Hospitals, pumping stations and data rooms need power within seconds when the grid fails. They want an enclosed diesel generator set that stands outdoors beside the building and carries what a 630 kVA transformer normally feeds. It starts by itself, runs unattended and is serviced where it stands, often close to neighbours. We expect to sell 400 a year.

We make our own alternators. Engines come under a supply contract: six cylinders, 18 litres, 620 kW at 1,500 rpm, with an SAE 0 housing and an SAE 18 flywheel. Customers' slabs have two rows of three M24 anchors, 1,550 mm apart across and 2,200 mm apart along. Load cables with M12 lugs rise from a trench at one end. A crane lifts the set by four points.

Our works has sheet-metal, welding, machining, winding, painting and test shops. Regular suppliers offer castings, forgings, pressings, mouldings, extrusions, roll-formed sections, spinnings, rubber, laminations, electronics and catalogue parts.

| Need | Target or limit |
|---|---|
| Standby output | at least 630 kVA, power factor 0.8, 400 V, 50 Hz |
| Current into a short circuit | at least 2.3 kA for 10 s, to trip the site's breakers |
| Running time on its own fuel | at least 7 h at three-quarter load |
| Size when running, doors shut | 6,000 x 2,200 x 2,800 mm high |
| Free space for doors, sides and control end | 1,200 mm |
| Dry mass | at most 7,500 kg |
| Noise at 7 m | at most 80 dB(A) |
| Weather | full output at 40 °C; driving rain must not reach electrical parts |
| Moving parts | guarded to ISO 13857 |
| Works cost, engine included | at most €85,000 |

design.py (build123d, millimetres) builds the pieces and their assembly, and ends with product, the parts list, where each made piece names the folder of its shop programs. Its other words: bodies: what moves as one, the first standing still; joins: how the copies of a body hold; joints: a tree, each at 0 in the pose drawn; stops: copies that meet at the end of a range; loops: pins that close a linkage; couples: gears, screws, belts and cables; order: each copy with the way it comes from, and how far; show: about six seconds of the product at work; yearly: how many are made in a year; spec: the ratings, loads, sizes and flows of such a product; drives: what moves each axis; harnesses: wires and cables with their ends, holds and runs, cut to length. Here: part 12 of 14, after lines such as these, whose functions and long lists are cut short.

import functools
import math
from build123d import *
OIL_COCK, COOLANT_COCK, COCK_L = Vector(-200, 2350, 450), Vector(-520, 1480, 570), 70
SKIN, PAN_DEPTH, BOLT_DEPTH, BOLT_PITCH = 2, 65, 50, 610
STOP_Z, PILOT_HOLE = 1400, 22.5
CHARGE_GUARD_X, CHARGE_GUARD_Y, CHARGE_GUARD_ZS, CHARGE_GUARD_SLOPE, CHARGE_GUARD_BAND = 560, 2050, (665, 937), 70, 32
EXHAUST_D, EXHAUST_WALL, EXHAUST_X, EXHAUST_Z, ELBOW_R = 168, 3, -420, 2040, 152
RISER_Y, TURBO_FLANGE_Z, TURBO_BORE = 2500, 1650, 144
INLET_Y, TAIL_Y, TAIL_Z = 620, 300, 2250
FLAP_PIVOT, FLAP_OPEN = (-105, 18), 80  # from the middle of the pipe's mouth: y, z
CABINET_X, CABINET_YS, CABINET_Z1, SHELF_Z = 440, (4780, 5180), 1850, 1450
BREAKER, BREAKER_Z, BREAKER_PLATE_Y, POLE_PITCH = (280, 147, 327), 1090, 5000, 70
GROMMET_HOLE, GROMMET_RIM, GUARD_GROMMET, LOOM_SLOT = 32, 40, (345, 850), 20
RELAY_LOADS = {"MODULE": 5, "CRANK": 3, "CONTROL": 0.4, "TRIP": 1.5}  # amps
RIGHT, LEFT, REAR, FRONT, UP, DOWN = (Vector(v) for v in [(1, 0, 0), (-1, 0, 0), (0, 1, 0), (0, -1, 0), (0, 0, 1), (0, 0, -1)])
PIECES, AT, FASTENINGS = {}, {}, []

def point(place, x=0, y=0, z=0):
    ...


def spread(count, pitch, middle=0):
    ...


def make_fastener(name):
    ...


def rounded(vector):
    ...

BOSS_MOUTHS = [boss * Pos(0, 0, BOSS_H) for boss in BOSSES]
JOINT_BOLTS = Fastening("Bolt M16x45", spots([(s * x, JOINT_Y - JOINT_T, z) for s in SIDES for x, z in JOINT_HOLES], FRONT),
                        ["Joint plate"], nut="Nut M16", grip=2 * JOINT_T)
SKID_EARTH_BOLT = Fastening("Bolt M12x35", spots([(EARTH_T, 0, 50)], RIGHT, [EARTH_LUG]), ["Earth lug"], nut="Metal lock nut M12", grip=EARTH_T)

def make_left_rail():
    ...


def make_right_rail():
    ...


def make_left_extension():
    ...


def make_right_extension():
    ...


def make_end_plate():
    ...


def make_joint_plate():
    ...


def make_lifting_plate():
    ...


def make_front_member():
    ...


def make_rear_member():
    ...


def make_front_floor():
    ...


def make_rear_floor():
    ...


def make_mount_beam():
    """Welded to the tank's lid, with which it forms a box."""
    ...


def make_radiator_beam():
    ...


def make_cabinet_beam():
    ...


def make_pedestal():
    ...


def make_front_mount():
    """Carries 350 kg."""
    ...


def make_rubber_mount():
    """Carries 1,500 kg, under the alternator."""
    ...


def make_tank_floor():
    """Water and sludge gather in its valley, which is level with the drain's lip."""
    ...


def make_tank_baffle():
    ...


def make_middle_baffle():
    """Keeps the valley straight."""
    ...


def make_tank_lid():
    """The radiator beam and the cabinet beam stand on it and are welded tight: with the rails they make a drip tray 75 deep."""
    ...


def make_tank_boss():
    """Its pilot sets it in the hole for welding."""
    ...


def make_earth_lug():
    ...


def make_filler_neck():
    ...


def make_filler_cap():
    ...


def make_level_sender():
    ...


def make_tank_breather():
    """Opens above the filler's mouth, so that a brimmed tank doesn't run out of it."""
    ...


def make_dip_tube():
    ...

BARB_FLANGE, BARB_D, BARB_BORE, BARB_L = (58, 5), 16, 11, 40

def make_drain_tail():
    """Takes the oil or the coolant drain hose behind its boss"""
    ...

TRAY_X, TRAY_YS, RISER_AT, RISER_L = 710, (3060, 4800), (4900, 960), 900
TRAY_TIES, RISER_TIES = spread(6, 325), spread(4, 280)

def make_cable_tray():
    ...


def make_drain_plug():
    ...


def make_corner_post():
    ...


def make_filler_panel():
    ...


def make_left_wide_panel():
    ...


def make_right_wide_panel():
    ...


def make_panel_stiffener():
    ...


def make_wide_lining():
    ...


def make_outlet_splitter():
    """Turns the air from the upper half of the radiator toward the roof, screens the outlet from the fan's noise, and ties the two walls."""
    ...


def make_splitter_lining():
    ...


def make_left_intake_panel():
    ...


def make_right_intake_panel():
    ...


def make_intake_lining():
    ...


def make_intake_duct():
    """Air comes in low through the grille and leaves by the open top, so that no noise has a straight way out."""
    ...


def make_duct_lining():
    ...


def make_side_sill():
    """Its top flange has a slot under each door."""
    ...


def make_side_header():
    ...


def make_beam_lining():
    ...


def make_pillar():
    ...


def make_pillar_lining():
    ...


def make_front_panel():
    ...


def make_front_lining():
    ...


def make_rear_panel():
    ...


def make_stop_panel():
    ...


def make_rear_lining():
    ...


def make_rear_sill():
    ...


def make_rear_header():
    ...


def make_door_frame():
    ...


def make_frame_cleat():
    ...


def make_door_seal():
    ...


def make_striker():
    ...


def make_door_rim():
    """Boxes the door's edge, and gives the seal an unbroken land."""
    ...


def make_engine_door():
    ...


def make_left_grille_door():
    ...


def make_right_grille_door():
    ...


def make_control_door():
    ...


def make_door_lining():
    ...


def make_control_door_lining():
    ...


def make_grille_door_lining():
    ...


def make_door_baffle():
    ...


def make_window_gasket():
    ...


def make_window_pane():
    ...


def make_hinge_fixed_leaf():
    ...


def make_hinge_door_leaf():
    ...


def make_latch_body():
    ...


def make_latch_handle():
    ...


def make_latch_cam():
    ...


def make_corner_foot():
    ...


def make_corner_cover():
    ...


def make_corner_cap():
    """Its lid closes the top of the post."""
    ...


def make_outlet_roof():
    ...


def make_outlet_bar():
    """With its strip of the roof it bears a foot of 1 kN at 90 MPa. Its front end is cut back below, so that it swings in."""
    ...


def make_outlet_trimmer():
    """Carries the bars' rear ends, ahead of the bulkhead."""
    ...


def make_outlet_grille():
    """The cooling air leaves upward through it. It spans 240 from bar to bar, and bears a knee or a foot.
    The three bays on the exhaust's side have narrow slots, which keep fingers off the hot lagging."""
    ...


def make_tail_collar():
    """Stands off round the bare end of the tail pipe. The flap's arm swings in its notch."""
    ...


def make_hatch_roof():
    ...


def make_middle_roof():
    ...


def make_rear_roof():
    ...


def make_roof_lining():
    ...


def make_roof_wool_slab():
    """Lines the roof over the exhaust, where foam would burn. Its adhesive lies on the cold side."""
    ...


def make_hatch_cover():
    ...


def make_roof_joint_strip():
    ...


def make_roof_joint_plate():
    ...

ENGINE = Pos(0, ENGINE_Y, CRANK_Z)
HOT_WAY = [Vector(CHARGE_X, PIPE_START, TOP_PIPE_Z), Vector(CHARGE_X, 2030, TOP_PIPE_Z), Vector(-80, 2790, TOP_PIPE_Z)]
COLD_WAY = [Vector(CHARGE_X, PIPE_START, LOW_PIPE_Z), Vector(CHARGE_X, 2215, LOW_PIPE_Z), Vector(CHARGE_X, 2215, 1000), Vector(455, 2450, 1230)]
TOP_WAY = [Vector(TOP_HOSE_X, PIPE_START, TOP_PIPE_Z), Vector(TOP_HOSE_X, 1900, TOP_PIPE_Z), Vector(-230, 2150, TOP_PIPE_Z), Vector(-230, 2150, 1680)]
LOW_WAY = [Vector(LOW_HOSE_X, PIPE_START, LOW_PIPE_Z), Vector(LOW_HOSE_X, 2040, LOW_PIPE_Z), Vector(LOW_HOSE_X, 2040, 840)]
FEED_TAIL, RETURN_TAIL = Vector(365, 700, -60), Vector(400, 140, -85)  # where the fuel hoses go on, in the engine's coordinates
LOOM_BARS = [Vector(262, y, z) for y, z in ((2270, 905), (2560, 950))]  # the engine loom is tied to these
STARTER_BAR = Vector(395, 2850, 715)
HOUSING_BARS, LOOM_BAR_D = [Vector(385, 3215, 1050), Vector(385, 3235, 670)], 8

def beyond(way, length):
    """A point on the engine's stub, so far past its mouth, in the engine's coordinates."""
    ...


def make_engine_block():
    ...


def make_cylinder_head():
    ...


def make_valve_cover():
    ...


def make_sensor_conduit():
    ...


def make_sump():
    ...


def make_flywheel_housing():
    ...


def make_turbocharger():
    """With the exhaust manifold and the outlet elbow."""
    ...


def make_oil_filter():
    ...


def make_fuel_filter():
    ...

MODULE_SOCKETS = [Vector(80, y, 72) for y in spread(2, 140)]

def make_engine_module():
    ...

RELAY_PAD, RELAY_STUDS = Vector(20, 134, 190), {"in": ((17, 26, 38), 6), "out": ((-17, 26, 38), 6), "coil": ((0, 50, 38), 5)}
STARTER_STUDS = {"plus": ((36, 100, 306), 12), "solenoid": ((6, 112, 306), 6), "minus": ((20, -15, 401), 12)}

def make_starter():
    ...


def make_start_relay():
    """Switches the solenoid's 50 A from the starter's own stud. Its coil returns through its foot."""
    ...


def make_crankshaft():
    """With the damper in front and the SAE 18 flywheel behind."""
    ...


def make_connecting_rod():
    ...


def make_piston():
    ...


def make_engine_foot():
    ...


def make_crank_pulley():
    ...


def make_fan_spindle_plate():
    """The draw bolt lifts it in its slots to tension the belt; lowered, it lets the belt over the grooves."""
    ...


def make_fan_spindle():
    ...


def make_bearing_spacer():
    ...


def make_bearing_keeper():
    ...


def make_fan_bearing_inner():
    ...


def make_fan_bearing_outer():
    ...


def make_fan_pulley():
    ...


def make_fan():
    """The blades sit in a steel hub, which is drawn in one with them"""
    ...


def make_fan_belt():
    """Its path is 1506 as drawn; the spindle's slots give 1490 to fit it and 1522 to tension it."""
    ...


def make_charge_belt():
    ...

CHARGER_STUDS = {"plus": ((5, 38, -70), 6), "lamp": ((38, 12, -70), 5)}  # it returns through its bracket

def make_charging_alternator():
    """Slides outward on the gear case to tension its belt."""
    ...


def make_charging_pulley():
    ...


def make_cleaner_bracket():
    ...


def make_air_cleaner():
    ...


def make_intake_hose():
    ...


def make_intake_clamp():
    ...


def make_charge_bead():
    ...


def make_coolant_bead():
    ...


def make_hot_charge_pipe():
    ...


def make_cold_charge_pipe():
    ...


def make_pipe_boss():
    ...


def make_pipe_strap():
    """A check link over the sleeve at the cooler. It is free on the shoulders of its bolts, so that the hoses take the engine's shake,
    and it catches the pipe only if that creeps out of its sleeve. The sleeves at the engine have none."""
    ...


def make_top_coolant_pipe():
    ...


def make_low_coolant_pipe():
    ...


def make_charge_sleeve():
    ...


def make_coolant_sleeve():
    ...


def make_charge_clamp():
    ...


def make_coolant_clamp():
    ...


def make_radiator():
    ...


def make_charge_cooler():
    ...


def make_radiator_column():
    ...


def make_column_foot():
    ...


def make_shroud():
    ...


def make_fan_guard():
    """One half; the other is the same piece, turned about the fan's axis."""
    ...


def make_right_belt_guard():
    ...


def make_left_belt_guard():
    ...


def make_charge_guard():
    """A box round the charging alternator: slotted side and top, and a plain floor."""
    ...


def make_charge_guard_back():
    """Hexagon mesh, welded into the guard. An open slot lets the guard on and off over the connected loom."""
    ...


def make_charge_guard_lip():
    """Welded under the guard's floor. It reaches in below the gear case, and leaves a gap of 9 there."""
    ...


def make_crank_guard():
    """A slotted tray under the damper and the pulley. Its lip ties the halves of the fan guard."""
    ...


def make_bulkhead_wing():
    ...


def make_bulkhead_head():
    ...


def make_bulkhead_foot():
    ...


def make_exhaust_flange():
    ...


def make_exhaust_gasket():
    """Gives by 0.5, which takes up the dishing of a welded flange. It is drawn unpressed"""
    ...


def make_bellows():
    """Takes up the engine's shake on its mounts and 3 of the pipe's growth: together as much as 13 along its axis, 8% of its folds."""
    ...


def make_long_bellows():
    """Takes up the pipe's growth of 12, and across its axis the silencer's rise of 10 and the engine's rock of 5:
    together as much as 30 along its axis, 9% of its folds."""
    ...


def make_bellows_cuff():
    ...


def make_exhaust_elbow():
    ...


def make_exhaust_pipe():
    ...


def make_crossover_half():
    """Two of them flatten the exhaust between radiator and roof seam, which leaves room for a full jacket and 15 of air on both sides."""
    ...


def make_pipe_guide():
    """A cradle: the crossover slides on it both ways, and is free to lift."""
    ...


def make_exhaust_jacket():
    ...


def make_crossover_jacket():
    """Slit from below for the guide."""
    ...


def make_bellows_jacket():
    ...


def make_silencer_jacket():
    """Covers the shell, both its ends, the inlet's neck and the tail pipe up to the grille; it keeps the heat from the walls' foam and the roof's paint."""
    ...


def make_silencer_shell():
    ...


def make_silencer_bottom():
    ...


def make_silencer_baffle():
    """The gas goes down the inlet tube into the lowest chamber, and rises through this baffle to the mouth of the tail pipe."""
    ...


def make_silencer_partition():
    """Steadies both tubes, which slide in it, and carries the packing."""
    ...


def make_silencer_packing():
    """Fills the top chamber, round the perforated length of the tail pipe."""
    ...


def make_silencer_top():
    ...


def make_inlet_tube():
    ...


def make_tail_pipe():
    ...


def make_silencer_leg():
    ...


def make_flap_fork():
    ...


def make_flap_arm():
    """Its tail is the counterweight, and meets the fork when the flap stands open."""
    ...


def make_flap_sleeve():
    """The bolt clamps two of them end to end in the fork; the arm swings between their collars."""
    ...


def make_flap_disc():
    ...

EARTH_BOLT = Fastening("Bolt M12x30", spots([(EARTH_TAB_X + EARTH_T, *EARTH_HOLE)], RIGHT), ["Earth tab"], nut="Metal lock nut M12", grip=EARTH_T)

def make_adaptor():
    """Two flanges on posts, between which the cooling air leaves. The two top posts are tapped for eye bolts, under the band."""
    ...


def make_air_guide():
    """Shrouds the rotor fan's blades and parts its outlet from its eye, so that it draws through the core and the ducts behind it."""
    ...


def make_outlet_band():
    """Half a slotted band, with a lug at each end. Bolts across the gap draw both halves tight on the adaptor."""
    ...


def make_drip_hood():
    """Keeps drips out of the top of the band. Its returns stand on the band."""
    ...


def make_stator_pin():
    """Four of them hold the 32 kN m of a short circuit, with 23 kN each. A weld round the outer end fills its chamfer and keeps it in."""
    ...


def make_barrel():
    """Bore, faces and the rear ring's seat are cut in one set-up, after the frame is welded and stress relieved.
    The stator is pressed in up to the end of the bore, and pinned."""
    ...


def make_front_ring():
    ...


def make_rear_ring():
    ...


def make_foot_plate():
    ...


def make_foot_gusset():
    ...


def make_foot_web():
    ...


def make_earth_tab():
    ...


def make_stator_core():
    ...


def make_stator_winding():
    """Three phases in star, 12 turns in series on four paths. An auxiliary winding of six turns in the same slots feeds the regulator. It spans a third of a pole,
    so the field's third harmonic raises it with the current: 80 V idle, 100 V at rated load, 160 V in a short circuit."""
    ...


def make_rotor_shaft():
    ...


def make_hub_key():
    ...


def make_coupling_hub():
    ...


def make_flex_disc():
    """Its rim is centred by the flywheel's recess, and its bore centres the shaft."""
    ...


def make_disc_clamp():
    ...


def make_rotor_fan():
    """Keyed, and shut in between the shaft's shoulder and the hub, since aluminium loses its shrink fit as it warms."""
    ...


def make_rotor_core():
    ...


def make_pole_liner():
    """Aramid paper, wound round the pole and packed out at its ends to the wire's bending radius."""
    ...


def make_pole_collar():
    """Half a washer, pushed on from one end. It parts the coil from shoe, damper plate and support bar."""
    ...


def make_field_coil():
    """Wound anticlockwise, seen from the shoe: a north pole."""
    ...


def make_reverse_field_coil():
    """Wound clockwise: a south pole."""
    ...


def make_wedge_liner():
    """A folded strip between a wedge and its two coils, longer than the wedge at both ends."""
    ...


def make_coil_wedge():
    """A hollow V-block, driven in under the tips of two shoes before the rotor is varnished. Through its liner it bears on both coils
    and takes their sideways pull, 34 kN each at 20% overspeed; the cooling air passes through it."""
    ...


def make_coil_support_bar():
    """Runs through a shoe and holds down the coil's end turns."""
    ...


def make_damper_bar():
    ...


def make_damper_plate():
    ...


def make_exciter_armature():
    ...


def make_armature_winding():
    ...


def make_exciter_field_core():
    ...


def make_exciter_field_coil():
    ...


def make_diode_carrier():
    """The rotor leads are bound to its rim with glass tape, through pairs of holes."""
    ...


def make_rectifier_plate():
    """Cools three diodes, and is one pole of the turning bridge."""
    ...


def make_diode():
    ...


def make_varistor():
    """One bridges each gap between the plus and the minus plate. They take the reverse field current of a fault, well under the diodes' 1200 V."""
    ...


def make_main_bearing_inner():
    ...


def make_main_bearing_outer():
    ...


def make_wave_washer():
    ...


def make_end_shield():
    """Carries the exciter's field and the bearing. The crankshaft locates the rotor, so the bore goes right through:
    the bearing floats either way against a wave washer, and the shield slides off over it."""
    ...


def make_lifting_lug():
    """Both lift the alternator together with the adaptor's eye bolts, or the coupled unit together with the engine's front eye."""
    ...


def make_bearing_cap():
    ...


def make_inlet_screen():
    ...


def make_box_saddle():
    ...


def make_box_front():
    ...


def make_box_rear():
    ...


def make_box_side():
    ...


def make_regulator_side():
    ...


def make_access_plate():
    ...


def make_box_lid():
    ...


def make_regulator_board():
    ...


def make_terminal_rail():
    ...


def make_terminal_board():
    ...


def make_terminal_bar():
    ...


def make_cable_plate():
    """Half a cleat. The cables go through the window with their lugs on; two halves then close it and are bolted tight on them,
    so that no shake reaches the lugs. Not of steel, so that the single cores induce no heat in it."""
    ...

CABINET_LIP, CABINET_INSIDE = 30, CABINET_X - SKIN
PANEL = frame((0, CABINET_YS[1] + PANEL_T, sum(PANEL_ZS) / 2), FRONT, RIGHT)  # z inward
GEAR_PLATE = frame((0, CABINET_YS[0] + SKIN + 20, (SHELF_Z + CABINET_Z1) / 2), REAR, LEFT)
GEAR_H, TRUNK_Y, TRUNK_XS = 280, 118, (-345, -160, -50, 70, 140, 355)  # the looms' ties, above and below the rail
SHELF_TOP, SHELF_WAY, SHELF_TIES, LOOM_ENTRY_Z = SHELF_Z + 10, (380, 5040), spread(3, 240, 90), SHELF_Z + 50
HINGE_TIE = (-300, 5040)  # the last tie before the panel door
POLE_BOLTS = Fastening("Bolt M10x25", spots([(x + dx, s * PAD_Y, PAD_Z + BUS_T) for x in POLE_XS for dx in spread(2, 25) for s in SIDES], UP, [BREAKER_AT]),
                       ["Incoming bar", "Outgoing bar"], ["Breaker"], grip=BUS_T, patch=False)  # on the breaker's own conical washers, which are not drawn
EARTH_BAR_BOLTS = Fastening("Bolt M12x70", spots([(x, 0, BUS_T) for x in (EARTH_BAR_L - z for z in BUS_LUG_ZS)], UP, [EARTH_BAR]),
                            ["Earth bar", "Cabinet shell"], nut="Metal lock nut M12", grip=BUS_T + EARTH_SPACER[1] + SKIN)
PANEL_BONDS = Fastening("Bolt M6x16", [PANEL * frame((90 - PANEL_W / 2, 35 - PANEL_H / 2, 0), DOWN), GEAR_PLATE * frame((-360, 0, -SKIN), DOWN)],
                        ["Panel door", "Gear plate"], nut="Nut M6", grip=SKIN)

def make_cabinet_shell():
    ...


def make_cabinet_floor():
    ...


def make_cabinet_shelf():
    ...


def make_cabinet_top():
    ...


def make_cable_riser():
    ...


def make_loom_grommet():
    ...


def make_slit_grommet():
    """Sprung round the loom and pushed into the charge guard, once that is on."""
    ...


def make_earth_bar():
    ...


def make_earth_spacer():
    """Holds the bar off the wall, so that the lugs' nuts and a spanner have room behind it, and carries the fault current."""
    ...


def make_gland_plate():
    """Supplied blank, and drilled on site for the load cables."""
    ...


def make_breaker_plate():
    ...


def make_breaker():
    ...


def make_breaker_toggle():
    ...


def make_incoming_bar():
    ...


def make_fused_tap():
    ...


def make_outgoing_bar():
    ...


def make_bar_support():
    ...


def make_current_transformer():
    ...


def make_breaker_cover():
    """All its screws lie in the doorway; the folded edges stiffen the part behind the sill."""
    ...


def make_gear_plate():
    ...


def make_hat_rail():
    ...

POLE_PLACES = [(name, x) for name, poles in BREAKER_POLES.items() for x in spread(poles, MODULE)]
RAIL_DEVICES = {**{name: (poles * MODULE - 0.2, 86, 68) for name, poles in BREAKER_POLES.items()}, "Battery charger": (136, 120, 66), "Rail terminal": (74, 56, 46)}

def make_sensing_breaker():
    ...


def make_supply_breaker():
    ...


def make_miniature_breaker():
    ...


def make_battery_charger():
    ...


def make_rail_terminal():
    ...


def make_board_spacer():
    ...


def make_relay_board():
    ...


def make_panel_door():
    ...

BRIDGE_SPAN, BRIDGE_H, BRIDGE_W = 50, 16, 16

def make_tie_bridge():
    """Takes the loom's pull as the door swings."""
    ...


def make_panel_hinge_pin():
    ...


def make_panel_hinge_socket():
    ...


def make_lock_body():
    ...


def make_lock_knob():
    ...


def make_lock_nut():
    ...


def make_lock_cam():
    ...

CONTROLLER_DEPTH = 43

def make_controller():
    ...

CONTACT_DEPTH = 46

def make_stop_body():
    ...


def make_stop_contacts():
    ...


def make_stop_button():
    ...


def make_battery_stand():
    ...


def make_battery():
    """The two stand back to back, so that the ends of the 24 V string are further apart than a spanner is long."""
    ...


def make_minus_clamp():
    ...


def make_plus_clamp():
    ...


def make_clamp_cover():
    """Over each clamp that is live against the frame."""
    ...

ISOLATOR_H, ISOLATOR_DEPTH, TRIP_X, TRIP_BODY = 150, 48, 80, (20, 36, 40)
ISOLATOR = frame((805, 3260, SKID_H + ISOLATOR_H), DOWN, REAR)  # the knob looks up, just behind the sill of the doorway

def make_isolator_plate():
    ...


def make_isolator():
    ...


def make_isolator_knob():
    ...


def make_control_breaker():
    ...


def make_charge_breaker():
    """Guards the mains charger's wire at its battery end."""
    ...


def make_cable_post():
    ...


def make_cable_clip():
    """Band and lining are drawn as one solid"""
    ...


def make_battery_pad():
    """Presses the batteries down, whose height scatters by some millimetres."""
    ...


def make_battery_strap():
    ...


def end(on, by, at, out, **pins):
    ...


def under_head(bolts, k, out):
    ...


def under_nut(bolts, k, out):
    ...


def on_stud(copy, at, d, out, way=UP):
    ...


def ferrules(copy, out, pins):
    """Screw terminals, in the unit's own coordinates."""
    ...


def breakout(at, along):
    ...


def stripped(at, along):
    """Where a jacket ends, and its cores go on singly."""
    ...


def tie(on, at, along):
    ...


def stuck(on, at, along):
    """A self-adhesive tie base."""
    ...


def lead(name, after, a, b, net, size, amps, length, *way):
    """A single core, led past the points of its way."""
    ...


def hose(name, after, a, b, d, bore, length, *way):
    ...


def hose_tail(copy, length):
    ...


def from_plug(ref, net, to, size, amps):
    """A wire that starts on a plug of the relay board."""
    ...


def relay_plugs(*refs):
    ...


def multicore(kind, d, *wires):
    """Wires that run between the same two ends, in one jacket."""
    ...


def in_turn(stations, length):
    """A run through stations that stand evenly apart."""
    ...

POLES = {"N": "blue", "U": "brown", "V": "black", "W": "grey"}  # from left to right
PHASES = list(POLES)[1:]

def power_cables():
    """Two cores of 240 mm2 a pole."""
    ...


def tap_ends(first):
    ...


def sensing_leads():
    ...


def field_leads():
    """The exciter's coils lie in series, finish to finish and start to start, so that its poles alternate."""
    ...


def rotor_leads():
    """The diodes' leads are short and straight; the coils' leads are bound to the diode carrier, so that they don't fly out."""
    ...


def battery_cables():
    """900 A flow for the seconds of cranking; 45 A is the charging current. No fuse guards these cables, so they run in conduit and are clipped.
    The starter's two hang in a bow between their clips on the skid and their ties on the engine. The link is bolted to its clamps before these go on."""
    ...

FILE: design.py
def engine_loom():
    """From the charging alternator along the engine, over the tray and up the riser to the relay board."""
    lift, thin, thick = 12, "conduit 14", "conduit 19"
    tray = {f"tray {k}": tie("Cable tray-1", point(AT["Cable tray"][0], x, 0, -lift), REAR) for k, x in enumerate(TRAY_TIES, 1)}
    riser = {f"riser {k}": tie("Cable riser-1", point(AT["Cable riser"][0], x, 0, -lift), UP) for k, x in enumerate(RISER_TIES, 1)}
    shelf = {f"shelf {k}": tie("Cabinet shelf-1", (x, RISER_AT[0], SHELF_TOP + lift), LEFT) for k, x in enumerate(SHELF_TIES[::-1], 1)}
    ends = {**relay_plugs("J1", "J2", "J4"),
            **{f"charger {pole}": on_stud("Charging alternator-1", *stud, (-1, 0, 0.3), DOWN) for pole, stud in CHARGER_STUDS.items()},
            **{f"starter {pole}": on_stud("Starter-1", *STARTER_STUDS[pole], out) for pole, out in (("plus", UP), ("minus", RIGHT))},
            "start relay": on_stud("Start relay-1", *RELAY_STUDS["coil"], (0, -1, 0.5)),
            "feed": end("Control breaker-1", "spade 6.3", point(ISOLATOR, TRIP_X, -9, TRIP_BODY[2]), DOWN), "cores": stripped((340, 2780, 915), FRONT),
            "charge": end("Charge breaker-1", "spade 6.3", point(ISOLATOR, -TRIP_X, -9, TRIP_BODY[2]), DOWN), **rail_ends(-1, ["CHARGE"], ()),
            "module": end("Engine module-1", "Deutsch 6", point(AT["Engine module"][0], *MODULE_SOCKETS[1]), RIGHT, row=rounded(REAR)),
            "sender": end("Level sender-1", "Superseal 2", point(BOSS_MOUTHS[0], z=36), UP, row=rounded(REAR)),
            "stop": ferrules("Stop contacts-2", UP, STOP_PINS) | {"after": "@stop panel"}}
    for ref in ("J1", "J2", "J4"):
        ends[ref]["fitted_in_place"] = True
    holds = {**{f"block {k}": tie("Engine block-1", at + RIGHT * (LOOM_BAR_D / 2 + lift), REAR) for k, at in enumerate(LOOM_BARS, 1)},
             "motor": tie("Starter-1", STARTER_BAR + RIGHT * (LOOM_BAR_D / 2 + lift), REAR),
             "guard": breakout((GUARD_GROMMET[0], CHARGE_GUARD_Y, GUARD_GROMMET[1]), REAR), "drop": breakout((500, 3000, 560), RIGHT + DOWN / 2),
             **{f"housing {k}": tie("Flywheel housing-1", at + RIGHT * (LOOM_BAR_D / 2 + lift), UP) for k, at in enumerate(HOUSING_BARS, 1)}, **tray, **riser, **shelf,
             "cabinet": stuck("Cabinet shell-1", (CABINET_X + 3, 5120, STOP_Z), REAR)}
    runs = [["charger plus", 90, "guard"], ["charger lamp", 135, "guard"], {"via": ["guard", 250, "block 1", 305, "block 2", 245, "cores"], "cover": thin},
            ["cores", 95, "starter plus"], ["cores", 200, "start relay"], {"via": ["cores", 310, [430, 2790, 800], "motor", 260, "drop"], "cover": thin},
            ["starter minus", 135, "motor"], {"via": ["feed", 175, "tray 2"], "cover": "sleeve"}, {"via": ["charge", 325, [760, 3215, 415], [728, 3290, 405], "tray 2"], "cover": "sleeve"},
            {"via": ["module", 300, "housing 1", 445, [420, 3324, 823], "housing 2", 310, "drop"], "cover": thin},
            {"via": ["sender", 315, "tray 4"], "cover": "sleeve"},
            {"via": ["drop", 340, *in_turn(tray, 327), 415, [660, 4860, 420], [540, 4900, 430], *in_turn(riser, 282)], "cover": thick},
            {"via": ["riser 4", 265, [CABINET_X + 35, RISER_AT[0], LOOM_ENTRY_Z - 30], [CABINET_X, RISER_AT[0], LOOM_ENTRY_Z], *in_turn(shelf, 242)], "cover": "spiral"},
            ["shelf 3", 240, "J1"], {"via": ["shelf 3", 205, "J2"], "cover": "ties"}, ["shelf 3", 175, "J4"], ["shelf 3", 240, "rail"], ["riser 4", 260, "cabinet", 305, "stop"]]
    wires = [["B+", "charger plus.1", "starter plus.1", "16 mm2 flex red", 45], ["CHARGE", rail_pin("CHARGE"), "charge.1", "2.5 mm2 flex red", 5],
             from_plug("J1", "+24V", "feed.1", "2.5 mm2 flex red", 10), from_plug("J1", "GND", "starter minus.1", "2.5 mm2 flex black", 10),
             ["CRANK", "cores.1", "start relay.1", "1.5 mm2 flex white", RELAY_LOADS["CRANK"]], ["LAMP", "cores.2", "charger lamp.1", "1.5 mm2 flex violet", 0.1]]
    module = [("MODULE", "red", RELAY_LOADS["MODULE"]), ("GND", "black", RELAY_LOADS["MODULE"]), ("RUN", "orange 0.5 mm2", 0.1),
              *[(net, f"{colour} 0.5 mm2", 0.05) for net, colour in CAN_PAIR.items()]]
    cables = [multicore("6x1.5 twisted pair cable", 9, *[from_plug("J2", net, f"module.{k}", *core) for k, (net, *core) in enumerate(module, 1)]),
              multicore("2x1.5 cable", 6.9, from_plug("J2", "CRANK", "cores.1", "white", RELAY_LOADS["CRANK"]), from_plug("J2", "LAMP", "cores.2", "violet", 0.1)),
              multicore("2x0.5 cable", 5, from_plug("J2", "LEVEL", "sender.1", "grey", 0.02), from_plug("J2", "LEVEL_RETURN", "sender.2", "brown", 0.02)),
              multicore("2x1 cable", 6, from_plug("J4", "STOP", "stop.1", "brown", STOP_AMPS), from_plug("J4", "SAFE", "stop.2", "blue", STOP_AMPS))]
    return {"name": "Engine loom", "after": "@cabinet", "ends": ends, "holds": holds, "runs": runs, "wires": wires, "cables": cables}


STOP_PINS = {k: (0, y, CONTACT_DEPTH) for k, y in enumerate(spread(2, 20), 1)}
RAIL_WAYS = {"CT_U": 1, "CT_V": 2, "CT_W": 3, "CT_N": 4, "N": 5, "TRIP": 6, "TRIP_RETURN": 7, "START": 9, "START_RETURN": 10, "CHARGE_RETURN": 11, "CHARGE": 12}
CT_AMPS, STOP_AMPS = 5, 3.2
CT_WIRE, CAN_PAIR = ("1.5 mm2 flex violet", CT_AMPS), {"CAN_H": "yellow", "CAN_L": "green"}
CONTROL_CORES = {"CONTROL": "red", "GND": "black", "RUN_IN": "orange", "CRANK_IN": "white", "LAMP": "violet", **CAN_PAIR, "LEVEL": "grey", "LEVEL_RETURN": "brown",
                 "TRIP_IN": "pink", "SAFE": "blue"}


def rail_ends(side, nets, breakers):
    """The lower (-1) or upper (1) terminals of what sits on the hat rail."""
    edge = lambda name: side * RAIL_DEVICES[name][1] / 2
    xs = spread(12, RAIL_DEVICES["Rail terminal"][0] / 12)
    return {"rail": ferrules("Rail terminal-1", REAR * side, {RAIL_WAYS[net]: (xs[RAIL_WAYS[net] - 1], edge("Rail terminal"), 20) for net in nets}),
            **{f"breaker {k}": ferrules(f"{name}-1", REAR * side, {1: (x, edge(name), 20)}) for k, (name, x) in enumerate(POLE_PLACES, 1) if k in breakers}}


def trunk_ties(side, lifts):
    return {f"tie {k}": tie("Gear plate-1", point(GEAR_PLATE, x, side * TRUNK_Y, lift), LEFT) for k, (x, lift) in enumerate(zip(TRUNK_XS, lifts), 1)}


def rail_pin(net):
    return f"rail.{RAIL_WAYS[net]}"


def breaker_loom():
    """From the breaker's compartment, through the shelf, to the lower terminals on the rail."""
    transformers = [f"transformer {k}" for k in (1, 2, 3)]
    ends = {**rail_ends(-1, [net for net in RAIL_WAYS if "START" not in net and net != "CHARGE"], range(1, 7)),
            "charger": ferrules("Battery charger-1", FRONT, {k: (x, -RAIL_DEVICES["Battery charger"][1] / 2, 20) for k, x in enumerate(spread(5, 8), 1)}),
            "earth": under_nut(PANEL_BONDS, 1, DOWN), "N": under_head(POLE_BOLTS, -1, UP), **tap_ends(4),
            **{name: ferrules(f"Current transformer-{k}", REAR, {"S1": (0, 39, -6), "S2": (0, 39, 6)}) for k, name in enumerate(transformers, 1)},
            "trip": ferrules("Breaker-1", LEFT, {pin: (-BREAKER[0] / 2 - 3, y, 90) for pin, y in (("C1", -5), ("C2", 5))})}
    holds = {**trunk_ties(-1, (8, 7, 6)), "poles": breakout((190, 5020, 1390), RIGHT), "transformers": breakout((180, 5120, 855), RIGHT),
             **{name: stuck("Breaker plate-1", (320, BREAKER_PLATE_Y + 6, z), UP) for name, z in (("low", 970), ("high", 1170))},
             "wall": stuck("Cabinet shell-1", (CABINET_INSIDE - 8, SHELF_WAY[1], 1330), UP)}
    runs = [{"via": ["tie 1", 186, "tie 2", 111, "tie 3"], "cover": "spiral"}, ["tie 1", 125, "earth"], ["tie 2", 85, "charger"], ["tie 3", 120, "rail"],
            *[[f"tie {1 + k // 3}", length, f"breaker {k + 1}"] for k, length in enumerate((105, 120, 135, 125, 110, 100))],
            {"via": ["tie 1", 465, [395, 4930, 1570], [*SHELF_WAY, SHELF_TOP], "wall", 215, "high", 202, "low", 240, "transformers"], "cover": "spiral"},
            {"via": ["wall", 290, "poles"], "cover": "sleeve"}, {"via": ["high", 240, "trip"], "cover": "sleeve"},
            *[["poles", length, net] for net, length in zip(POLES, (395, 265, 185, 110))], *[["transformers", length, name] for name, length in zip(transformers, (255, 175, 100))]]
    wires = [*[[net, f"{net}.1", f"breaker {k}.1" if k else rail_pin(net), f"1.5 mm2 silicone {colour}", 0.1] for k, (net, colour) in enumerate(POLES.items())],
             *[[f"CT_{net}", f"{name}.S1", rail_pin(f"CT_{net}"), *CT_WIRE] for net, name in zip(PHASES, transformers)],
             *[["CT_N", f"{name}.S2", to, *CT_WIRE] for name, to in zip(transformers, ("transformer 2.S2", "transformer 3.S2", rail_pin("CT_N")))],
             ["CHARGER_L", "breaker 4.1", "charger.1", "1.5 mm2 flex brown", 1], ["CHARGER_N", "breaker 5.1", "charger.2", "1.5 mm2 flex blue", 1],
             ["PE", "earth.1", "charger.3", "1.5 mm2 flex green-yellow", 0], ["PE>CT_N", "earth.1", "transformer 1.S2", "1.5 mm2 flex green-yellow", 0],
             ["CHARGER_OUT", "breaker 6.1", "charger.4", "1.5 mm2 flex red", 5], ["GND", rail_pin("CHARGE_RETURN"), "charger.5", "1.5 mm2 flex black", 5]]
    trip = multicore("2x0.75 cable", 5.4, ["TRIP", rail_pin("TRIP"), "trip.C1", "brown", RELAY_LOADS["TRIP"]], ["GND", rail_pin("TRIP_RETURN"), "trip.C2", "blue", RELAY_LOADS["TRIP"]])
    return {"name": "Breaker loom", "after": "Lock cam-1", "ends": ends, "holds": holds, "runs": runs, "wires": wires, "cables": [trip]}


def panel_loom():
    """From the upper terminals on the rail and the relay board, in a loop past the hinges, to controller and stop button."""
    control = [*CONTROL_CORES, "START", "START_RETURN"]
    plugs = {"control": (control, 55), "currents": (["CT_U", "CT_V", "CT_W", "CT_N"], 0),
             "voltages": (["N", None, "U", None, "V", None, "W"], -55)}  # a blank way between the poles: 10.16 from pin to pin
    back = AT["Controller"][0] * Pos(0, 0, CONTROLLER_DEPTH)
    pin = {net: f"{plug}.{k}" for plug, (nets, _) in plugs.items() for k, net in enumerate(nets, 1)}
    ends = {**relay_plugs("J3", "J5"), **rail_ends(1, RAIL_WAYS, (1, 2, 3, 6)), "stop": ferrules("Stop contacts-1", UP, STOP_PINS),
            **{plug: end("Controller-1", f"pluggable 5.08 {len(nets)}", point(back, -50, y), FRONT, row=rounded(RIGHT)) for plug, (nets, y) in plugs.items()},
            "earth": under_nut(PANEL_BONDS, 1, UP), "bond": under_nut(PANEL_BONDS, 0, UP), "volts": stripped(point(GEAR_PLATE, sum(TRUNK_XS[-2:]) / 2, TRUNK_Y, 9), LEFT)}
    holds = {**trunk_ties(1, (2, 4, 4, 7, 7, 9)), "shelf": tie("Cabinet shelf-1", (*HINGE_TIE, SHELF_TOP + 9), REAR),
             "door": tie("Tie bridge-1", point(AT["Tie bridge"][0], z=BRIDGE_H + 9), UP), "top": stuck("Panel door-1", point(PANEL, 60, 150, SKIN + 3), RIGHT)}
    runs = [["earth", 125, "tie 1", 186, "tie 2"], {"via": ["tie 2", 111, "tie 3", 121, "tie 4", 71, "tie 5", 108, "volts", 108, "tie 6"], "cover": "ties"},
            *[[f"breaker {k}", length, "tie 2"] for k, length in ((1, 175), (2, 155), (3, 140), (6, 100))], ["rail", 130, "tie 4"], ["tie 5", 100, "J5"], ["J3", 115, "tie 6"],
            {"via": ["tie 6", 495, [-410, 4880, 1700], [-370, 4930, 1500], "shelf", 495, "door"], "cover": "spiral"},
            {"via": ["door", 270, "control"], "cover": "spiral"}, ["door", 230, "currents"], ["door", 240, "voltages"],
            {"via": ["door", 435, "top", 255, "stop"], "cover": "sleeve"}, ["door", 240, "bond"]]
    wires = [*[[net, f"breaker {k}.1" if k else rail_pin(net), f"volts.{net}", f"1 mm2 600 V {colour}", 0.1] for k, (net, colour) in enumerate(POLES.items())],
             ["CHARGE", rail_pin("CHARGE"), "breaker 6.1", "1.5 mm2 flex red", 5], ["GND", "J5.1", rail_pin("CHARGE_RETURN"), "1.5 mm2 flex black", 5],
             ["GND", "J5.2", rail_pin("TRIP_RETURN"), "1 mm2 flex black", RELAY_LOADS["TRIP"]], ["TRIP", "J5.3", rail_pin("TRIP"), "1 mm2 flex white", RELAY_LOADS["TRIP"]],
             ["PE", "earth.1", "bond.1", "2.5 mm2 flex green-yellow", 0]]
    cables = [multicore("12x0.34 twisted pair cable", 8.5, *[from_plug("J3", net, pin[net], colour, RELAY_LOADS["CONTROL"]) for net, colour in CONTROL_CORES.items()]),
              multicore("2x1 cable", 6, from_plug("J3", "LOOP", "stop.1", "brown", STOP_AMPS), from_plug("J3", "STOP", "stop.2", "blue", STOP_AMPS)),
              multicore("2x0.5 cable", 5, *[[net, rail_pin(net), pin[net], colour, 0.02] for net, colour in zip(control[-2:], ("brown", "blue"))]),
              multicore("4x1 600 V cable", 6.5, *[[pole, f"volts.{pole}", pin[pole], colour, 0.1] for pole, colour in POLES.items()]),
              multicore("4x1.5 cable", 7.2, *[[f"CT_{pole}", rail_pin(f"CT_{pole}"), pin[f"CT_{pole}"], colour, CT_AMPS] for pole, colour in POLES.items()])]
    return {"name": "Panel loom", "after": "Lock cam-1", "ends": ends, "holds": holds, "runs": runs, "wires": wires, "cables": cables}


EARTH_CORE = ("PE", "120 mm2 flex green-yellow", 0)
HARNESSES = [
    *power_cables(), sensing_leads(), *field_leads(), *rotor_leads(), *battery_cables(), engine_loom(), breaker_loom(), panel_loom(),
    lead("Earth strap", "@power unit", under_head(EARTH_BOLT, 0, (0, -2, -1)), under_head(SKID_EARTH_BOLT, 0, UP), *EARTH_CORE, 300),
    lead("Cabinet earth", "@cabinet", under_nut(EARTH_BAR_BOLTS, 1, DOWN), under_nut(SKID_EARTH_BOLT, 0, REAR), *EARTH_CORE, 1345, (590, 4900, 385), (590, 4680, 385), (520, 4400, 292)),
    hose("Fuel feed", "@power unit", hose_tail("Dip tube-2", BARB_L), end("Engine block-1", "fitting", ENGINE.position + FEED_TAIL, DOWN), 18, 12, 630, (555, 2500, 620)),
    hose("Fuel return", "@power unit", hose_tail("Dip tube-1", BARB_L), end("Engine block-1", "fitting", ENGINE.position + RETURN_TAIL, DOWN), 18, 12, 510, (450, 2220, 580)),
    hose("Oil drain", "Crank guard-1", end("Sump-1", "fitting", OIL_COCK + LEFT * COCK_L, LEFT), hose_tail("Drain tail-1", BARB_L), 22, BARB_D, 720, (-520, 2270, 410), (-540, 2080, 390)),
    hose("Coolant drain", "Crank guard-1", end("Radiator-1", "fitting", COOLANT_COCK + REAR * COCK_L, REAR), hose_tail("Drain tail-2", BARB_L), 22, BARB_D, 500, (-490, 1720, 440)),
]


def through_core(medium, bars, supply, back):
    """From one stub of the engine, through its pipes and its core, to the other."""
    inlet, outlet = (rounded(ENGINE.position + beyond(way, 30)) for way in (supply, back))
    return {"of": medium, "bar": bars, "in": inlet, "out": outlet}


FLOWS = [through_core("coolant water", 1, TOP_WAY, LOW_WAY), through_core("air", 2.5, HOT_WAY, COLD_WAY),
         {"of": "exhaust", "bar": 0.1, "in": [EXHAUST_X, RISER_Y, TURBO_FLANGE_Z - 10], "out": [EXHAUST_X, TAIL_Y, TAIL_Z - 10], "open": {"rain flap": FLAP_OPEN}}]


def placed(name, piece):
    return [place * piece for place in AT[name]]


if __name__ == "__main__":
    assembly = Compound(children=[
        *placed("Left rail", make_left_rail()),  # Left rail
        *placed("Right rail", make_right_rail()),  # Right rail
        *placed("Left extension", make_left_extension()),  # Left extension
        *placed("Right extension", make_right_extension()),  # Right extension
        *placed("End plate", make_end_plate()),  # End plate
        *placed("Joint plate", make_joint_plate()),  # Joint plate
        *placed("Lifting plate", make_lifting_plate()),  # Lifting plate
        *placed("Front member", make_front_member()),  # Front member
        *placed("Rear member", make_rear_member()),  # Rear member
        *placed("Front floor", make_front_floor()),  # Front floor
        *placed("Rear floor", make_rear_floor()),  # Rear floor
        *placed("Mount beam", make_mount_beam()),  # Mount beam
        *placed("Radiator beam", make_radiator_beam()),  # Radiator beam
        *placed("Cabinet beam", make_cabinet_beam()),  # Cabinet beam
        *placed("Pedestal", make_pedestal()),  # Pedestal
        *placed("Front mount", make_front_mount()),  # Front mount
        *placed("Rubber mount", make_rubber_mount()),  # Rubber mount
        *placed("Tank floor", make_tank_floor()),  # Tank floor
        *placed("Tank baffle", make_tank_baffle()),  # Tank baffle
        *placed("Middle baffle", make_middle_baffle()),  # Middle baffle
        *placed("Tank lid", make_tank_lid()),  # Tank lid
        *placed("Tank boss", make_tank_boss()),  # Tank boss
        *placed("Earth lug", make_earth_lug()),  # Earth lug
        *placed("Filler neck", make_filler_neck()),  # Filler neck
        *placed("Filler cap", make_filler_cap()),  # Filler cap
        *placed("Level sender", make_level_sender()),  # Level sender
        *placed("Tank breather", make_tank_breather()),  # Tank breather
        *placed("Dip tube", make_dip_tube()),  # Dip tube
        *placed("Drain tail", make_drain_tail()),  # Drain tail
        *placed("Cable tray", make_cable_tray()),  # Cable tray
        *placed("Drain plug", make_drain_plug()),  # Drain plug
        *placed("Corner post", make_corner_post()),  # Corner post
        *placed("Filler panel", make_filler_panel()),  # Filler panel
        *placed("Left wide panel", make_left_wide_panel()),  # Left wide panel
        *placed("Right wide panel", make_right_wide_panel()),  # Right wide panel
        *placed("Panel stiffener", make_panel_stiffener()),  # Panel stiffener
        *placed("Wide lining", make_wide_lining()),  # Wide lining
        *placed("Outlet splitter", make_outlet_splitter()),  # Outlet splitter
        *placed("Splitter lining", make_splitter_lining()),  # Splitter lining
        *placed("Left intake panel", make_left_intake_panel()),  # Left intake panel
        *placed("Right intake panel", make_right_intake_panel()),  # Right intake panel
        *placed("Intake lining", make_intake_lining()),  # Intake lining
        *placed("Intake duct", make_intake_duct()),  # Intake duct
        *placed("Duct lining", make_duct_lining()),  # Duct lining
        *placed("Side sill", make_side_sill()),  # Side sill
        *placed("Side header", make_side_header()),  # Side header
        *placed("Beam lining", make_beam_lining()),  # Beam lining
        *placed("Pillar", make_pillar()),  # Pillar
        *placed("Pillar lining", make_pillar_lining()),  # Pillar lining
        *placed("Front panel", make_front_panel()),  # Front panel
        *placed("Front lining", make_front_lining()),  # Front lining
        *placed("Rear panel", make_rear_panel()),  # Rear panel
        *placed("Stop panel", make_stop_panel()),  # Stop panel
        *placed("Rear lining", make_rear_lining()),  # Rear lining
        *placed("Rear sill", make_rear_sill()),  # Rear sill
        *placed("Rear header", make_rear_header()),  # Rear header
        *placed("Door frame", make_door_frame()),  # Door frame
        *placed("Frame cleat", make_frame_cleat()),  # Frame cleat
        *placed("Door seal", make_door_seal()),  # Door seal
        *placed("Striker", make_striker()),  # Striker
        *placed("Door rim", make_door_rim()),  # Door rim
        *placed("Engine door", make_engine_door()),  # Engine door
        *placed("Left grille door", make_left_grille_door()),  # Left grille door
        *placed("Right grille door", make_right_grille_door()),  # Right grille door
        *placed("Control door", make_control_door()),  # Control door
        *placed("Door lining", make_door_lining()),  # Door lining
        *placed("Control door lining", make_control_door_lining()),  # Control door lining
        *placed("Grille door lining", make_grille_door_lining()),  # Grille door lining
        *placed("Door baffle", make_door_baffle()),  # Door baffle
        *placed("Window gasket", make_window_gasket()),  # Window gasket
        *placed("Window pane", make_window_pane()),  # Window pane
        *placed("Hinge fixed leaf", make_hinge_fixed_leaf()),  # Hinge fixed leaf
        *placed("Hinge door leaf", make_hinge_door_leaf()),  # Hinge door leaf
        *placed("Latch body", make_latch_body()),  # Latch body
        *placed("Latch handle", make_latch_handle()),  # Latch handle
        *placed("Latch cam", make_latch_cam()),  # Latch cam
        *placed("Corner foot", make_corner_foot()),  # Corner foot
        *placed("Corner cover", make_corner_cover()),  # Corner cover
        *placed("Corner cap", make_corner_cap()),  # Corner cap
        *placed("Outlet roof", make_outlet_roof()),  # Outlet roof
        *placed("Outlet bar", make_outlet_bar()),  # Outlet bar
        *placed("Outlet trimmer", make_outlet_trimmer()),  # Outlet trimmer
        *placed("Outlet grille", make_outlet_grille()),  # Outlet grille
        *placed("Tail collar", make_tail_collar()),  # Tail collar
        *placed("Hatch roof", make_hatch_roof()),  # Hatch roof
        *placed("Middle roof", make_middle_roof()),  # Middle roof
        *placed("Rear roof", make_rear_roof()),  # Rear roof
        *placed("Roof lining", make_roof_lining()),  # Roof lining
        *placed("Roof wool slab", make_roof_wool_slab()),  # Roof wool slab
        *placed("Hatch cover", make_hatch_cover()),  # Hatch cover
        *placed("Roof joint strip", make_roof_joint_strip()),  # Roof joint strip
        *placed("Roof joint plate", make_roof_joint_plate()),  # Roof joint plate
        *placed("Engine block", make_engine_block()),  # Engine block
        *placed("Cylinder head", make_cylinder_head()),  # Cylinder head
        *placed("Valve cover", make_valve_cover()),  # Valve cover
        *placed("Sensor conduit", make_sensor_conduit()),  # Sensor conduit
        *placed("Sump", make_sump()),  # Sump
        *placed("Flywheel housing", make_flywheel_housing()),  # Flywheel housing
        *placed("Turbocharger", make_turbocharger()),  # Turbocharger
        *placed("Oil filter", make_oil_filter()),  # Oil filter
        *placed("Fuel filter", make_fuel_filter()),  # Fuel filter
        *placed("Engine module", make_engine_module()),  # Engine module
        *placed("Starter", make_starter()),  # Starter
        *placed("Start relay", make_start_relay()),  # Start relay
        *placed("Crankshaft", make_crankshaft()),  # Crankshaft
        *placed("Connecting rod", make_connecting_rod()),  # Connecting rod
        *placed("Piston", make_piston()),  # Piston
        *placed("Engine foot", make_engine_foot()),  # Engine foot
        *placed("Crank pulley", make_crank_pulley()),  # Crank pulley
        *placed("Fan spindle plate", make_fan_spindle_plate()),  # Fan spindle plate
        *placed("Fan spindle", make_fan_spindle()),  # Fan spindle
        *placed("Bearing spacer", make_bearing_spacer()),  # Bearing spacer
        *placed("Bearing keeper", make_bearing_keeper()),  # Bearing keeper
        *placed("Fan bearing inner", make_fan_bearing_inner()),  # Fan bearing inner

        *placed("Fan bearing outer", make_fan_bearing_outer()),  # Fan bearing outer
        *placed("Fan pulley", make_fan_pulley()),  # Fan pulley
        *placed("Fan", make_fan()),  # Fan
        *placed("Fan belt", make_fan_belt()),  # Fan belt
        *placed("Charge belt", make_charge_belt()),  # Charge belt
        *placed("Charging alternator", make_charging_alternator()),  # Charging alternator
        *placed("Charging pulley", make_charging_pulley()),  # Charging pulley
        *placed("Cleaner bracket", make_cleaner_bracket()),  # Cleaner bracket
        *placed("Air cleaner", make_air_cleaner()),  # Air cleaner
        *placed("Intake hose", make_intake_hose()),  # Intake hose
        *placed("Intake clamp", make_intake_clamp()),  # Intake clamp
        *placed("Charge bead", make_charge_bead()),  # Charge bead
        *placed("Coolant bead", make_coolant_bead()),  # Coolant bead
        *placed("Hot charge pipe", make_hot_charge_pipe()),  # Hot charge pipe
        *placed("Cold charge pipe", make_cold_charge_pipe()),  # Cold charge pipe
        *placed("Pipe boss", make_pipe_boss()),  # Pipe boss
        *placed("Pipe strap", make_pipe_strap()),  # Pipe strap
        *placed("Top coolant pipe", make_top_coolant_pipe()),  # Top coolant pipe
        *placed("Low coolant pipe", make_low_coolant_pipe()),  # Low coolant pipe
        *placed("Charge sleeve", make_charge_sleeve()),  # Charge sleeve
        *placed("Coolant sleeve", make_coolant_sleeve()),  # Coolant sleeve
        *placed("Charge clamp", make_charge_clamp()),  # Charge clamp
        *placed("Coolant clamp", make_coolant_clamp()),  # Coolant clamp
        *placed("Radiator", make_radiator()),  # Radiator
        *placed("Charge cooler", make_charge_cooler()),  # Charge cooler
        *placed("Radiator column", make_radiator_column()),  # Radiator column
        *placed("Column foot", make_column_foot()),  # Column foot
        *placed("Shroud", make_shroud()),  # Shroud
        *placed("Fan guard", make_fan_guard()),  # Fan guard
        *placed("Right belt guard", make_right_belt_guard()),  # Right belt guard
        *placed("Left belt guard", make_left_belt_guard()),  # Left belt guard
        *placed("Charge guard", make_charge_guard()),  # Charge guard
        *placed("Charge guard back", make_charge_guard_back()),  # Charge guard back
        *placed("Charge guard lip", make_charge_guard_lip()),  # Charge guard lip
        *placed("Crank guard", make_crank_guard()),  # Crank guard
        *placed("Bulkhead wing", make_bulkhead_wing()),  # Bulkhead wing
        *placed("Bulkhead head", make_bulkhead_head()),  # Bulkhead head
        *placed("Bulkhead foot", make_bulkhead_foot()),  # Bulkhead foot
        *placed("Exhaust flange", make_exhaust_flange()),  # Exhaust flange
        *placed("Exhaust gasket", make_exhaust_gasket()),  # Exhaust gasket
        *placed("Bellows", make_bellows()),  # Bellows
        *placed("Long bellows", make_long_bellows()),  # Long bellows
        *placed("Bellows cuff", make_bellows_cuff()),  # Bellows cuff
        *placed("Exhaust elbow", make_exhaust_elbow()),  # Exhaust elbow
        *placed("Exhaust pipe", make_exhaust_pipe()),  # Exhaust pipe
        *placed("Crossover half", make_crossover_half()),  # Crossover half
        *placed("Pipe guide", make_pipe_guide()),  # Pipe guide
        *placed("Exhaust jacket", make_exhaust_jacket()),  # Exhaust jacket
        *placed("Crossover jacket", make_crossover_jacket()),  # Crossover jacket
        *placed("Bellows jacket", make_bellows_jacket()),  # Bellows jacket
        *placed("Silencer jacket", make_silencer_jacket()),  # Silencer jacket
        *placed("Silencer shell", make_silencer_shell()),  # Silencer shell
        *placed("Silencer bottom", make_silencer_bottom()),  # Silencer bottom
        *placed("Silencer baffle", make_silencer_baffle()),  # Silencer baffle
        *placed("Silencer partition", make_silencer_partition()),  # Silencer partition
        *placed("Silencer packing", make_silencer_packing()),  # Silencer packing
        *placed("Silencer top", make_silencer_top()),  # Silencer top
        *placed("Inlet tube", make_inlet_tube()),  # Inlet tube
        *placed("Tail pipe", make_tail_pipe()),  # Tail pipe
        *placed("Silencer leg", make_silencer_leg()),  # Silencer leg
        *placed("Flap fork", make_flap_fork()),  # Flap fork
        *placed("Flap arm", make_flap_arm()),  # Flap arm
        *placed("Flap sleeve", make_flap_sleeve()),  # Flap sleeve
        *placed("Flap disc", make_flap_disc()),  # Flap disc
        *placed("Adaptor", make_adaptor()),  # Adaptor
        *placed("Air guide", make_air_guide()),  # Air guide
        *placed("Outlet band", make_outlet_band()),  # Outlet band
        *placed("Drip hood", make_drip_hood()),  # Drip hood
        *placed("Stator pin", make_stator_pin()),  # Stator pin
        *placed("Barrel", make_barrel()),  # Barrel
        *placed("Front ring", make_front_ring()),  # Front ring
        *placed("Rear ring", make_rear_ring()),  # Rear ring
        *placed("Foot plate", make_foot_plate()),  # Foot plate
        *placed("Foot gusset", make_foot_gusset()),  # Foot gusset
        *placed("Foot web", make_foot_web()),  # Foot web
        *placed("Earth tab", make_earth_tab()),  # Earth tab
        *placed("Stator core", make_stator_core()),  # Stator core
        *placed("Stator winding", make_stator_winding()),  # Stator winding
        *placed("Rotor shaft", make_rotor_shaft()),  # Rotor shaft
        *placed("Hub key", make_hub_key()),  # Hub key
        *placed("Coupling hub", make_coupling_hub()),  # Coupling hub
        *placed("Flex disc", make_flex_disc()),  # Flex disc
        *placed("Disc clamp", make_disc_clamp()),  # Disc clamp
        *placed("Rotor fan", make_rotor_fan()),  # Rotor fan
        *placed("Rotor core", make_rotor_core()),  # Rotor core
        *placed("Pole liner", make_pole_liner()),  # Pole liner
        *placed("Pole collar", make_pole_collar()),  # Pole collar
        *placed("Field coil", make_field_coil()),  # Field coil
        *placed("Reverse field coil", make_reverse_field_coil()),  # Reverse field coil
        *placed("Wedge liner", make_wedge_liner()),  # Wedge liner
        *placed("Coil wedge", make_coil_wedge()),  # Coil wedge
        *placed("Coil support bar", make_coil_support_bar()),  # Coil support bar
        *placed("Damper bar", make_damper_bar()),  # Damper bar
        *placed("Damper plate", make_damper_plate()),  # Damper plate
        *placed("Exciter armature", make_exciter_armature()),  # Exciter armature
        *placed("Armature winding", make_armature_winding()),  # Armature winding
        *placed("Exciter field core", make_exciter_field_core()),  # Exciter field core
        *placed("Exciter field coil", make_exciter_field_coil()),  # Exciter field coil
        *placed("Diode carrier", make_diode_carrier()),  # Diode carrier
        *placed("Rectifier plate", make_rectifier_plate()),  # Rectifier plate
        *placed("Diode", make_diode()),  # Diode
        *placed("Varistor", make_varistor()),  # Varistor
        *placed("Main bearing inner", make_main_bearing_inner()),  # Main bearing inner
        *placed("Main bearing outer", make_main_bearing_outer()),  # Main bearing outer
        *placed("Wave washer", make_wave_washer()),  # Wave washer
        *placed("End shield", make_end_shield()),  # End shield
        *placed("Lifting lug", make_lifting_lug()),  # Lifting lug
        *placed("Bearing cap", make_bearing_cap()),  # Bearing cap
        *placed("Inlet screen", make_inlet_screen()),  # Inlet screen
        *placed("Box saddle", make_box_saddle()),  # Box saddle
        *placed("Box front", make_box_front()),  # Box front
        *placed("Box rear", make_box_rear()),  # Box rear
        *placed("Box side", make_box_side()),  # Box side
        *placed("Regulator side", make_regulator_side()),  # Regulator side
        *placed("Access plate", make_access_plate()),  # Access plate
        *placed("Box lid", make_box_lid()),  # Box lid
        *placed("Regulator board", make_regulator_board()),  # Regulator board
        *placed("Terminal rail", make_terminal_rail()),  # Terminal rail
        *placed("Terminal board", make_terminal_board()),  # Terminal board
        *placed("Terminal bar", make_terminal_bar()),  # Terminal bar
        *placed("Cable plate", make_cable_plate()),  # Cable plate
        *placed("Cabinet shell", make_cabinet_shell()),  # Cabinet shell
        *placed("Cabinet floor", make_cabinet_floor()),  # Cabinet floor
        *placed("Cabinet shelf", make_cabinet_shelf()),  # Cabinet shelf
        *placed("Cabinet top", make_cabinet_top()),  # Cabinet top
        *placed("Cable riser", make_cable_riser()),  # Cable riser
        *placed("Loom grommet", make_loom_grommet()),  # Loom grommet
        *placed("Slit grommet", make_slit_grommet()),  # Slit grommet
        *placed("Earth bar", make_earth_bar()),  # Earth bar
        *placed("Earth spacer", make_earth_spacer()),  # Earth spacer
        *placed("Gland plate", make_gland_plate()),  # Gland plate
        *placed("Breaker plate", make_breaker_plate()),  # Breaker plate
        *placed("Breaker", make_breaker()),  # Breaker
        *placed("Breaker toggle", make_breaker_toggle()),  # Breaker toggle
        *placed("Incoming bar", make_incoming_bar()),  # Incoming bar
        *placed("Fused tap", make_fused_tap()),  # Fused tap
        *placed("Outgoing bar", make_outgoing_bar()),  # Outgoing bar
        *placed("Bar support", make_bar_support()),  # Bar support
        *placed("Current transformer", make_current_transformer()),  # Current transformer
        *placed("Breaker cover", make_breaker_cover()),  # Breaker cover
        *placed("Gear plate", make_gear_plate()),  # Gear plate
        *placed("Hat rail", make_hat_rail()),  # Hat rail
        *placed("Sensing breaker", make_sensing_breaker()),  # Sensing breaker
        *placed("Supply breaker", make_supply_breaker()),  # Supply breaker
        *placed("Miniature breaker", make_miniature_breaker()),  # Miniature breaker
        *placed("Battery charger", make_battery_charger()),  # Battery charger
        *placed("Rail terminal", make_rail_terminal()),  # Rail terminal
        *placed("Board spacer", make_board_spacer()),  # Board spacer
        *placed("Relay board", make_relay_board()),  # Relay board
        *placed("Panel door", make_panel_door()),  # Panel door
        *placed("Tie bridge", make_tie_bridge()),  # Tie bridge
        *placed("Panel hinge pin", make_panel_hinge_pin()),  # Panel hinge pin
        *placed("Panel hinge socket", make_panel_hinge_socket()),  # Panel hinge socket
        *placed("Lock body", make_lock_body()),  # Lock body
        *placed("Lock knob", make_lock_knob()),  # Lock knob
        *placed("Lock nut", make_lock_nut()),  # Lock nut
        *placed("Lock cam", make_lock_cam()),  # Lock cam
        *placed("Controller", make_controller()),  # Controller
        *placed("Stop body", make_stop_body()),  # Stop body
        *placed("Stop contacts", make_stop_contacts()),  # Stop contacts
        *placed("Stop button", make_stop_button()),  # Stop button
        *placed("Battery stand", make_battery_stand()),  # Battery stand
        *placed("Battery", make_battery()),  # Battery
        *placed("Minus clamp", make_minus_clamp()),  # Minus clamp
        *placed("Plus clamp", make_plus_clamp()),  # Plus clamp
        *placed("Clamp cover", make_clamp_cover()),  # Clamp cover
        *placed("Isolator plate", make_isolator_plate()),  # Isolator plate
        *placed("Isolator", make_isolator()),  # Isolator
        *placed("Isolator knob", make_isolator_knob()),  # Isolator knob
        *placed("Control breaker", make_control_breaker()),  # Control breaker
        *placed("Charge breaker", make_charge_breaker()),  # Charge breaker
        *placed("Cable post", make_cable_post()),  # Cable post
        *placed("Cable clip", make_cable_clip()),  # Cable clip
        *placed("Battery pad", make_battery_pad()),  # Battery pad
        *placed("Battery strap", make_battery_strap()),  # Battery strap
        *placed("Bolt M16x45", make_fastener("Bolt M16x45")),  # Bolt M16x45
        *placed("Nut M16", make_fastener("Nut M16")),  # Nut M16
        *placed("Bolt M12x30", make_fastener("Bolt M12x30")),  # Bolt M12x30
        *placed("Nut M12", make_fastener("Nut M12")),  # Nut M12
        *placed("Bolt M12x35", make_fastener("Bolt M12x35")),  # Bolt M12x35
        *placed("Metal lock nut M12", make_fastener("Metal lock nut M12")),  # Metal lock nut M12
        *placed("Bolt M8x16, thread lock", make_fastener("Bolt M8x16, thread lock")),  # Bolt M8x16, thread lock
        *placed("Bolt M8x16", make_fastener("Bolt M8x16")),  # Bolt M8x16
        *placed("Nut M8", make_fastener("Nut M8")),  # Nut M8
        *placed("Cover screw 5.5x13", make_fastener("Cover screw 5.5x13")),  # Cover screw 5.5x13
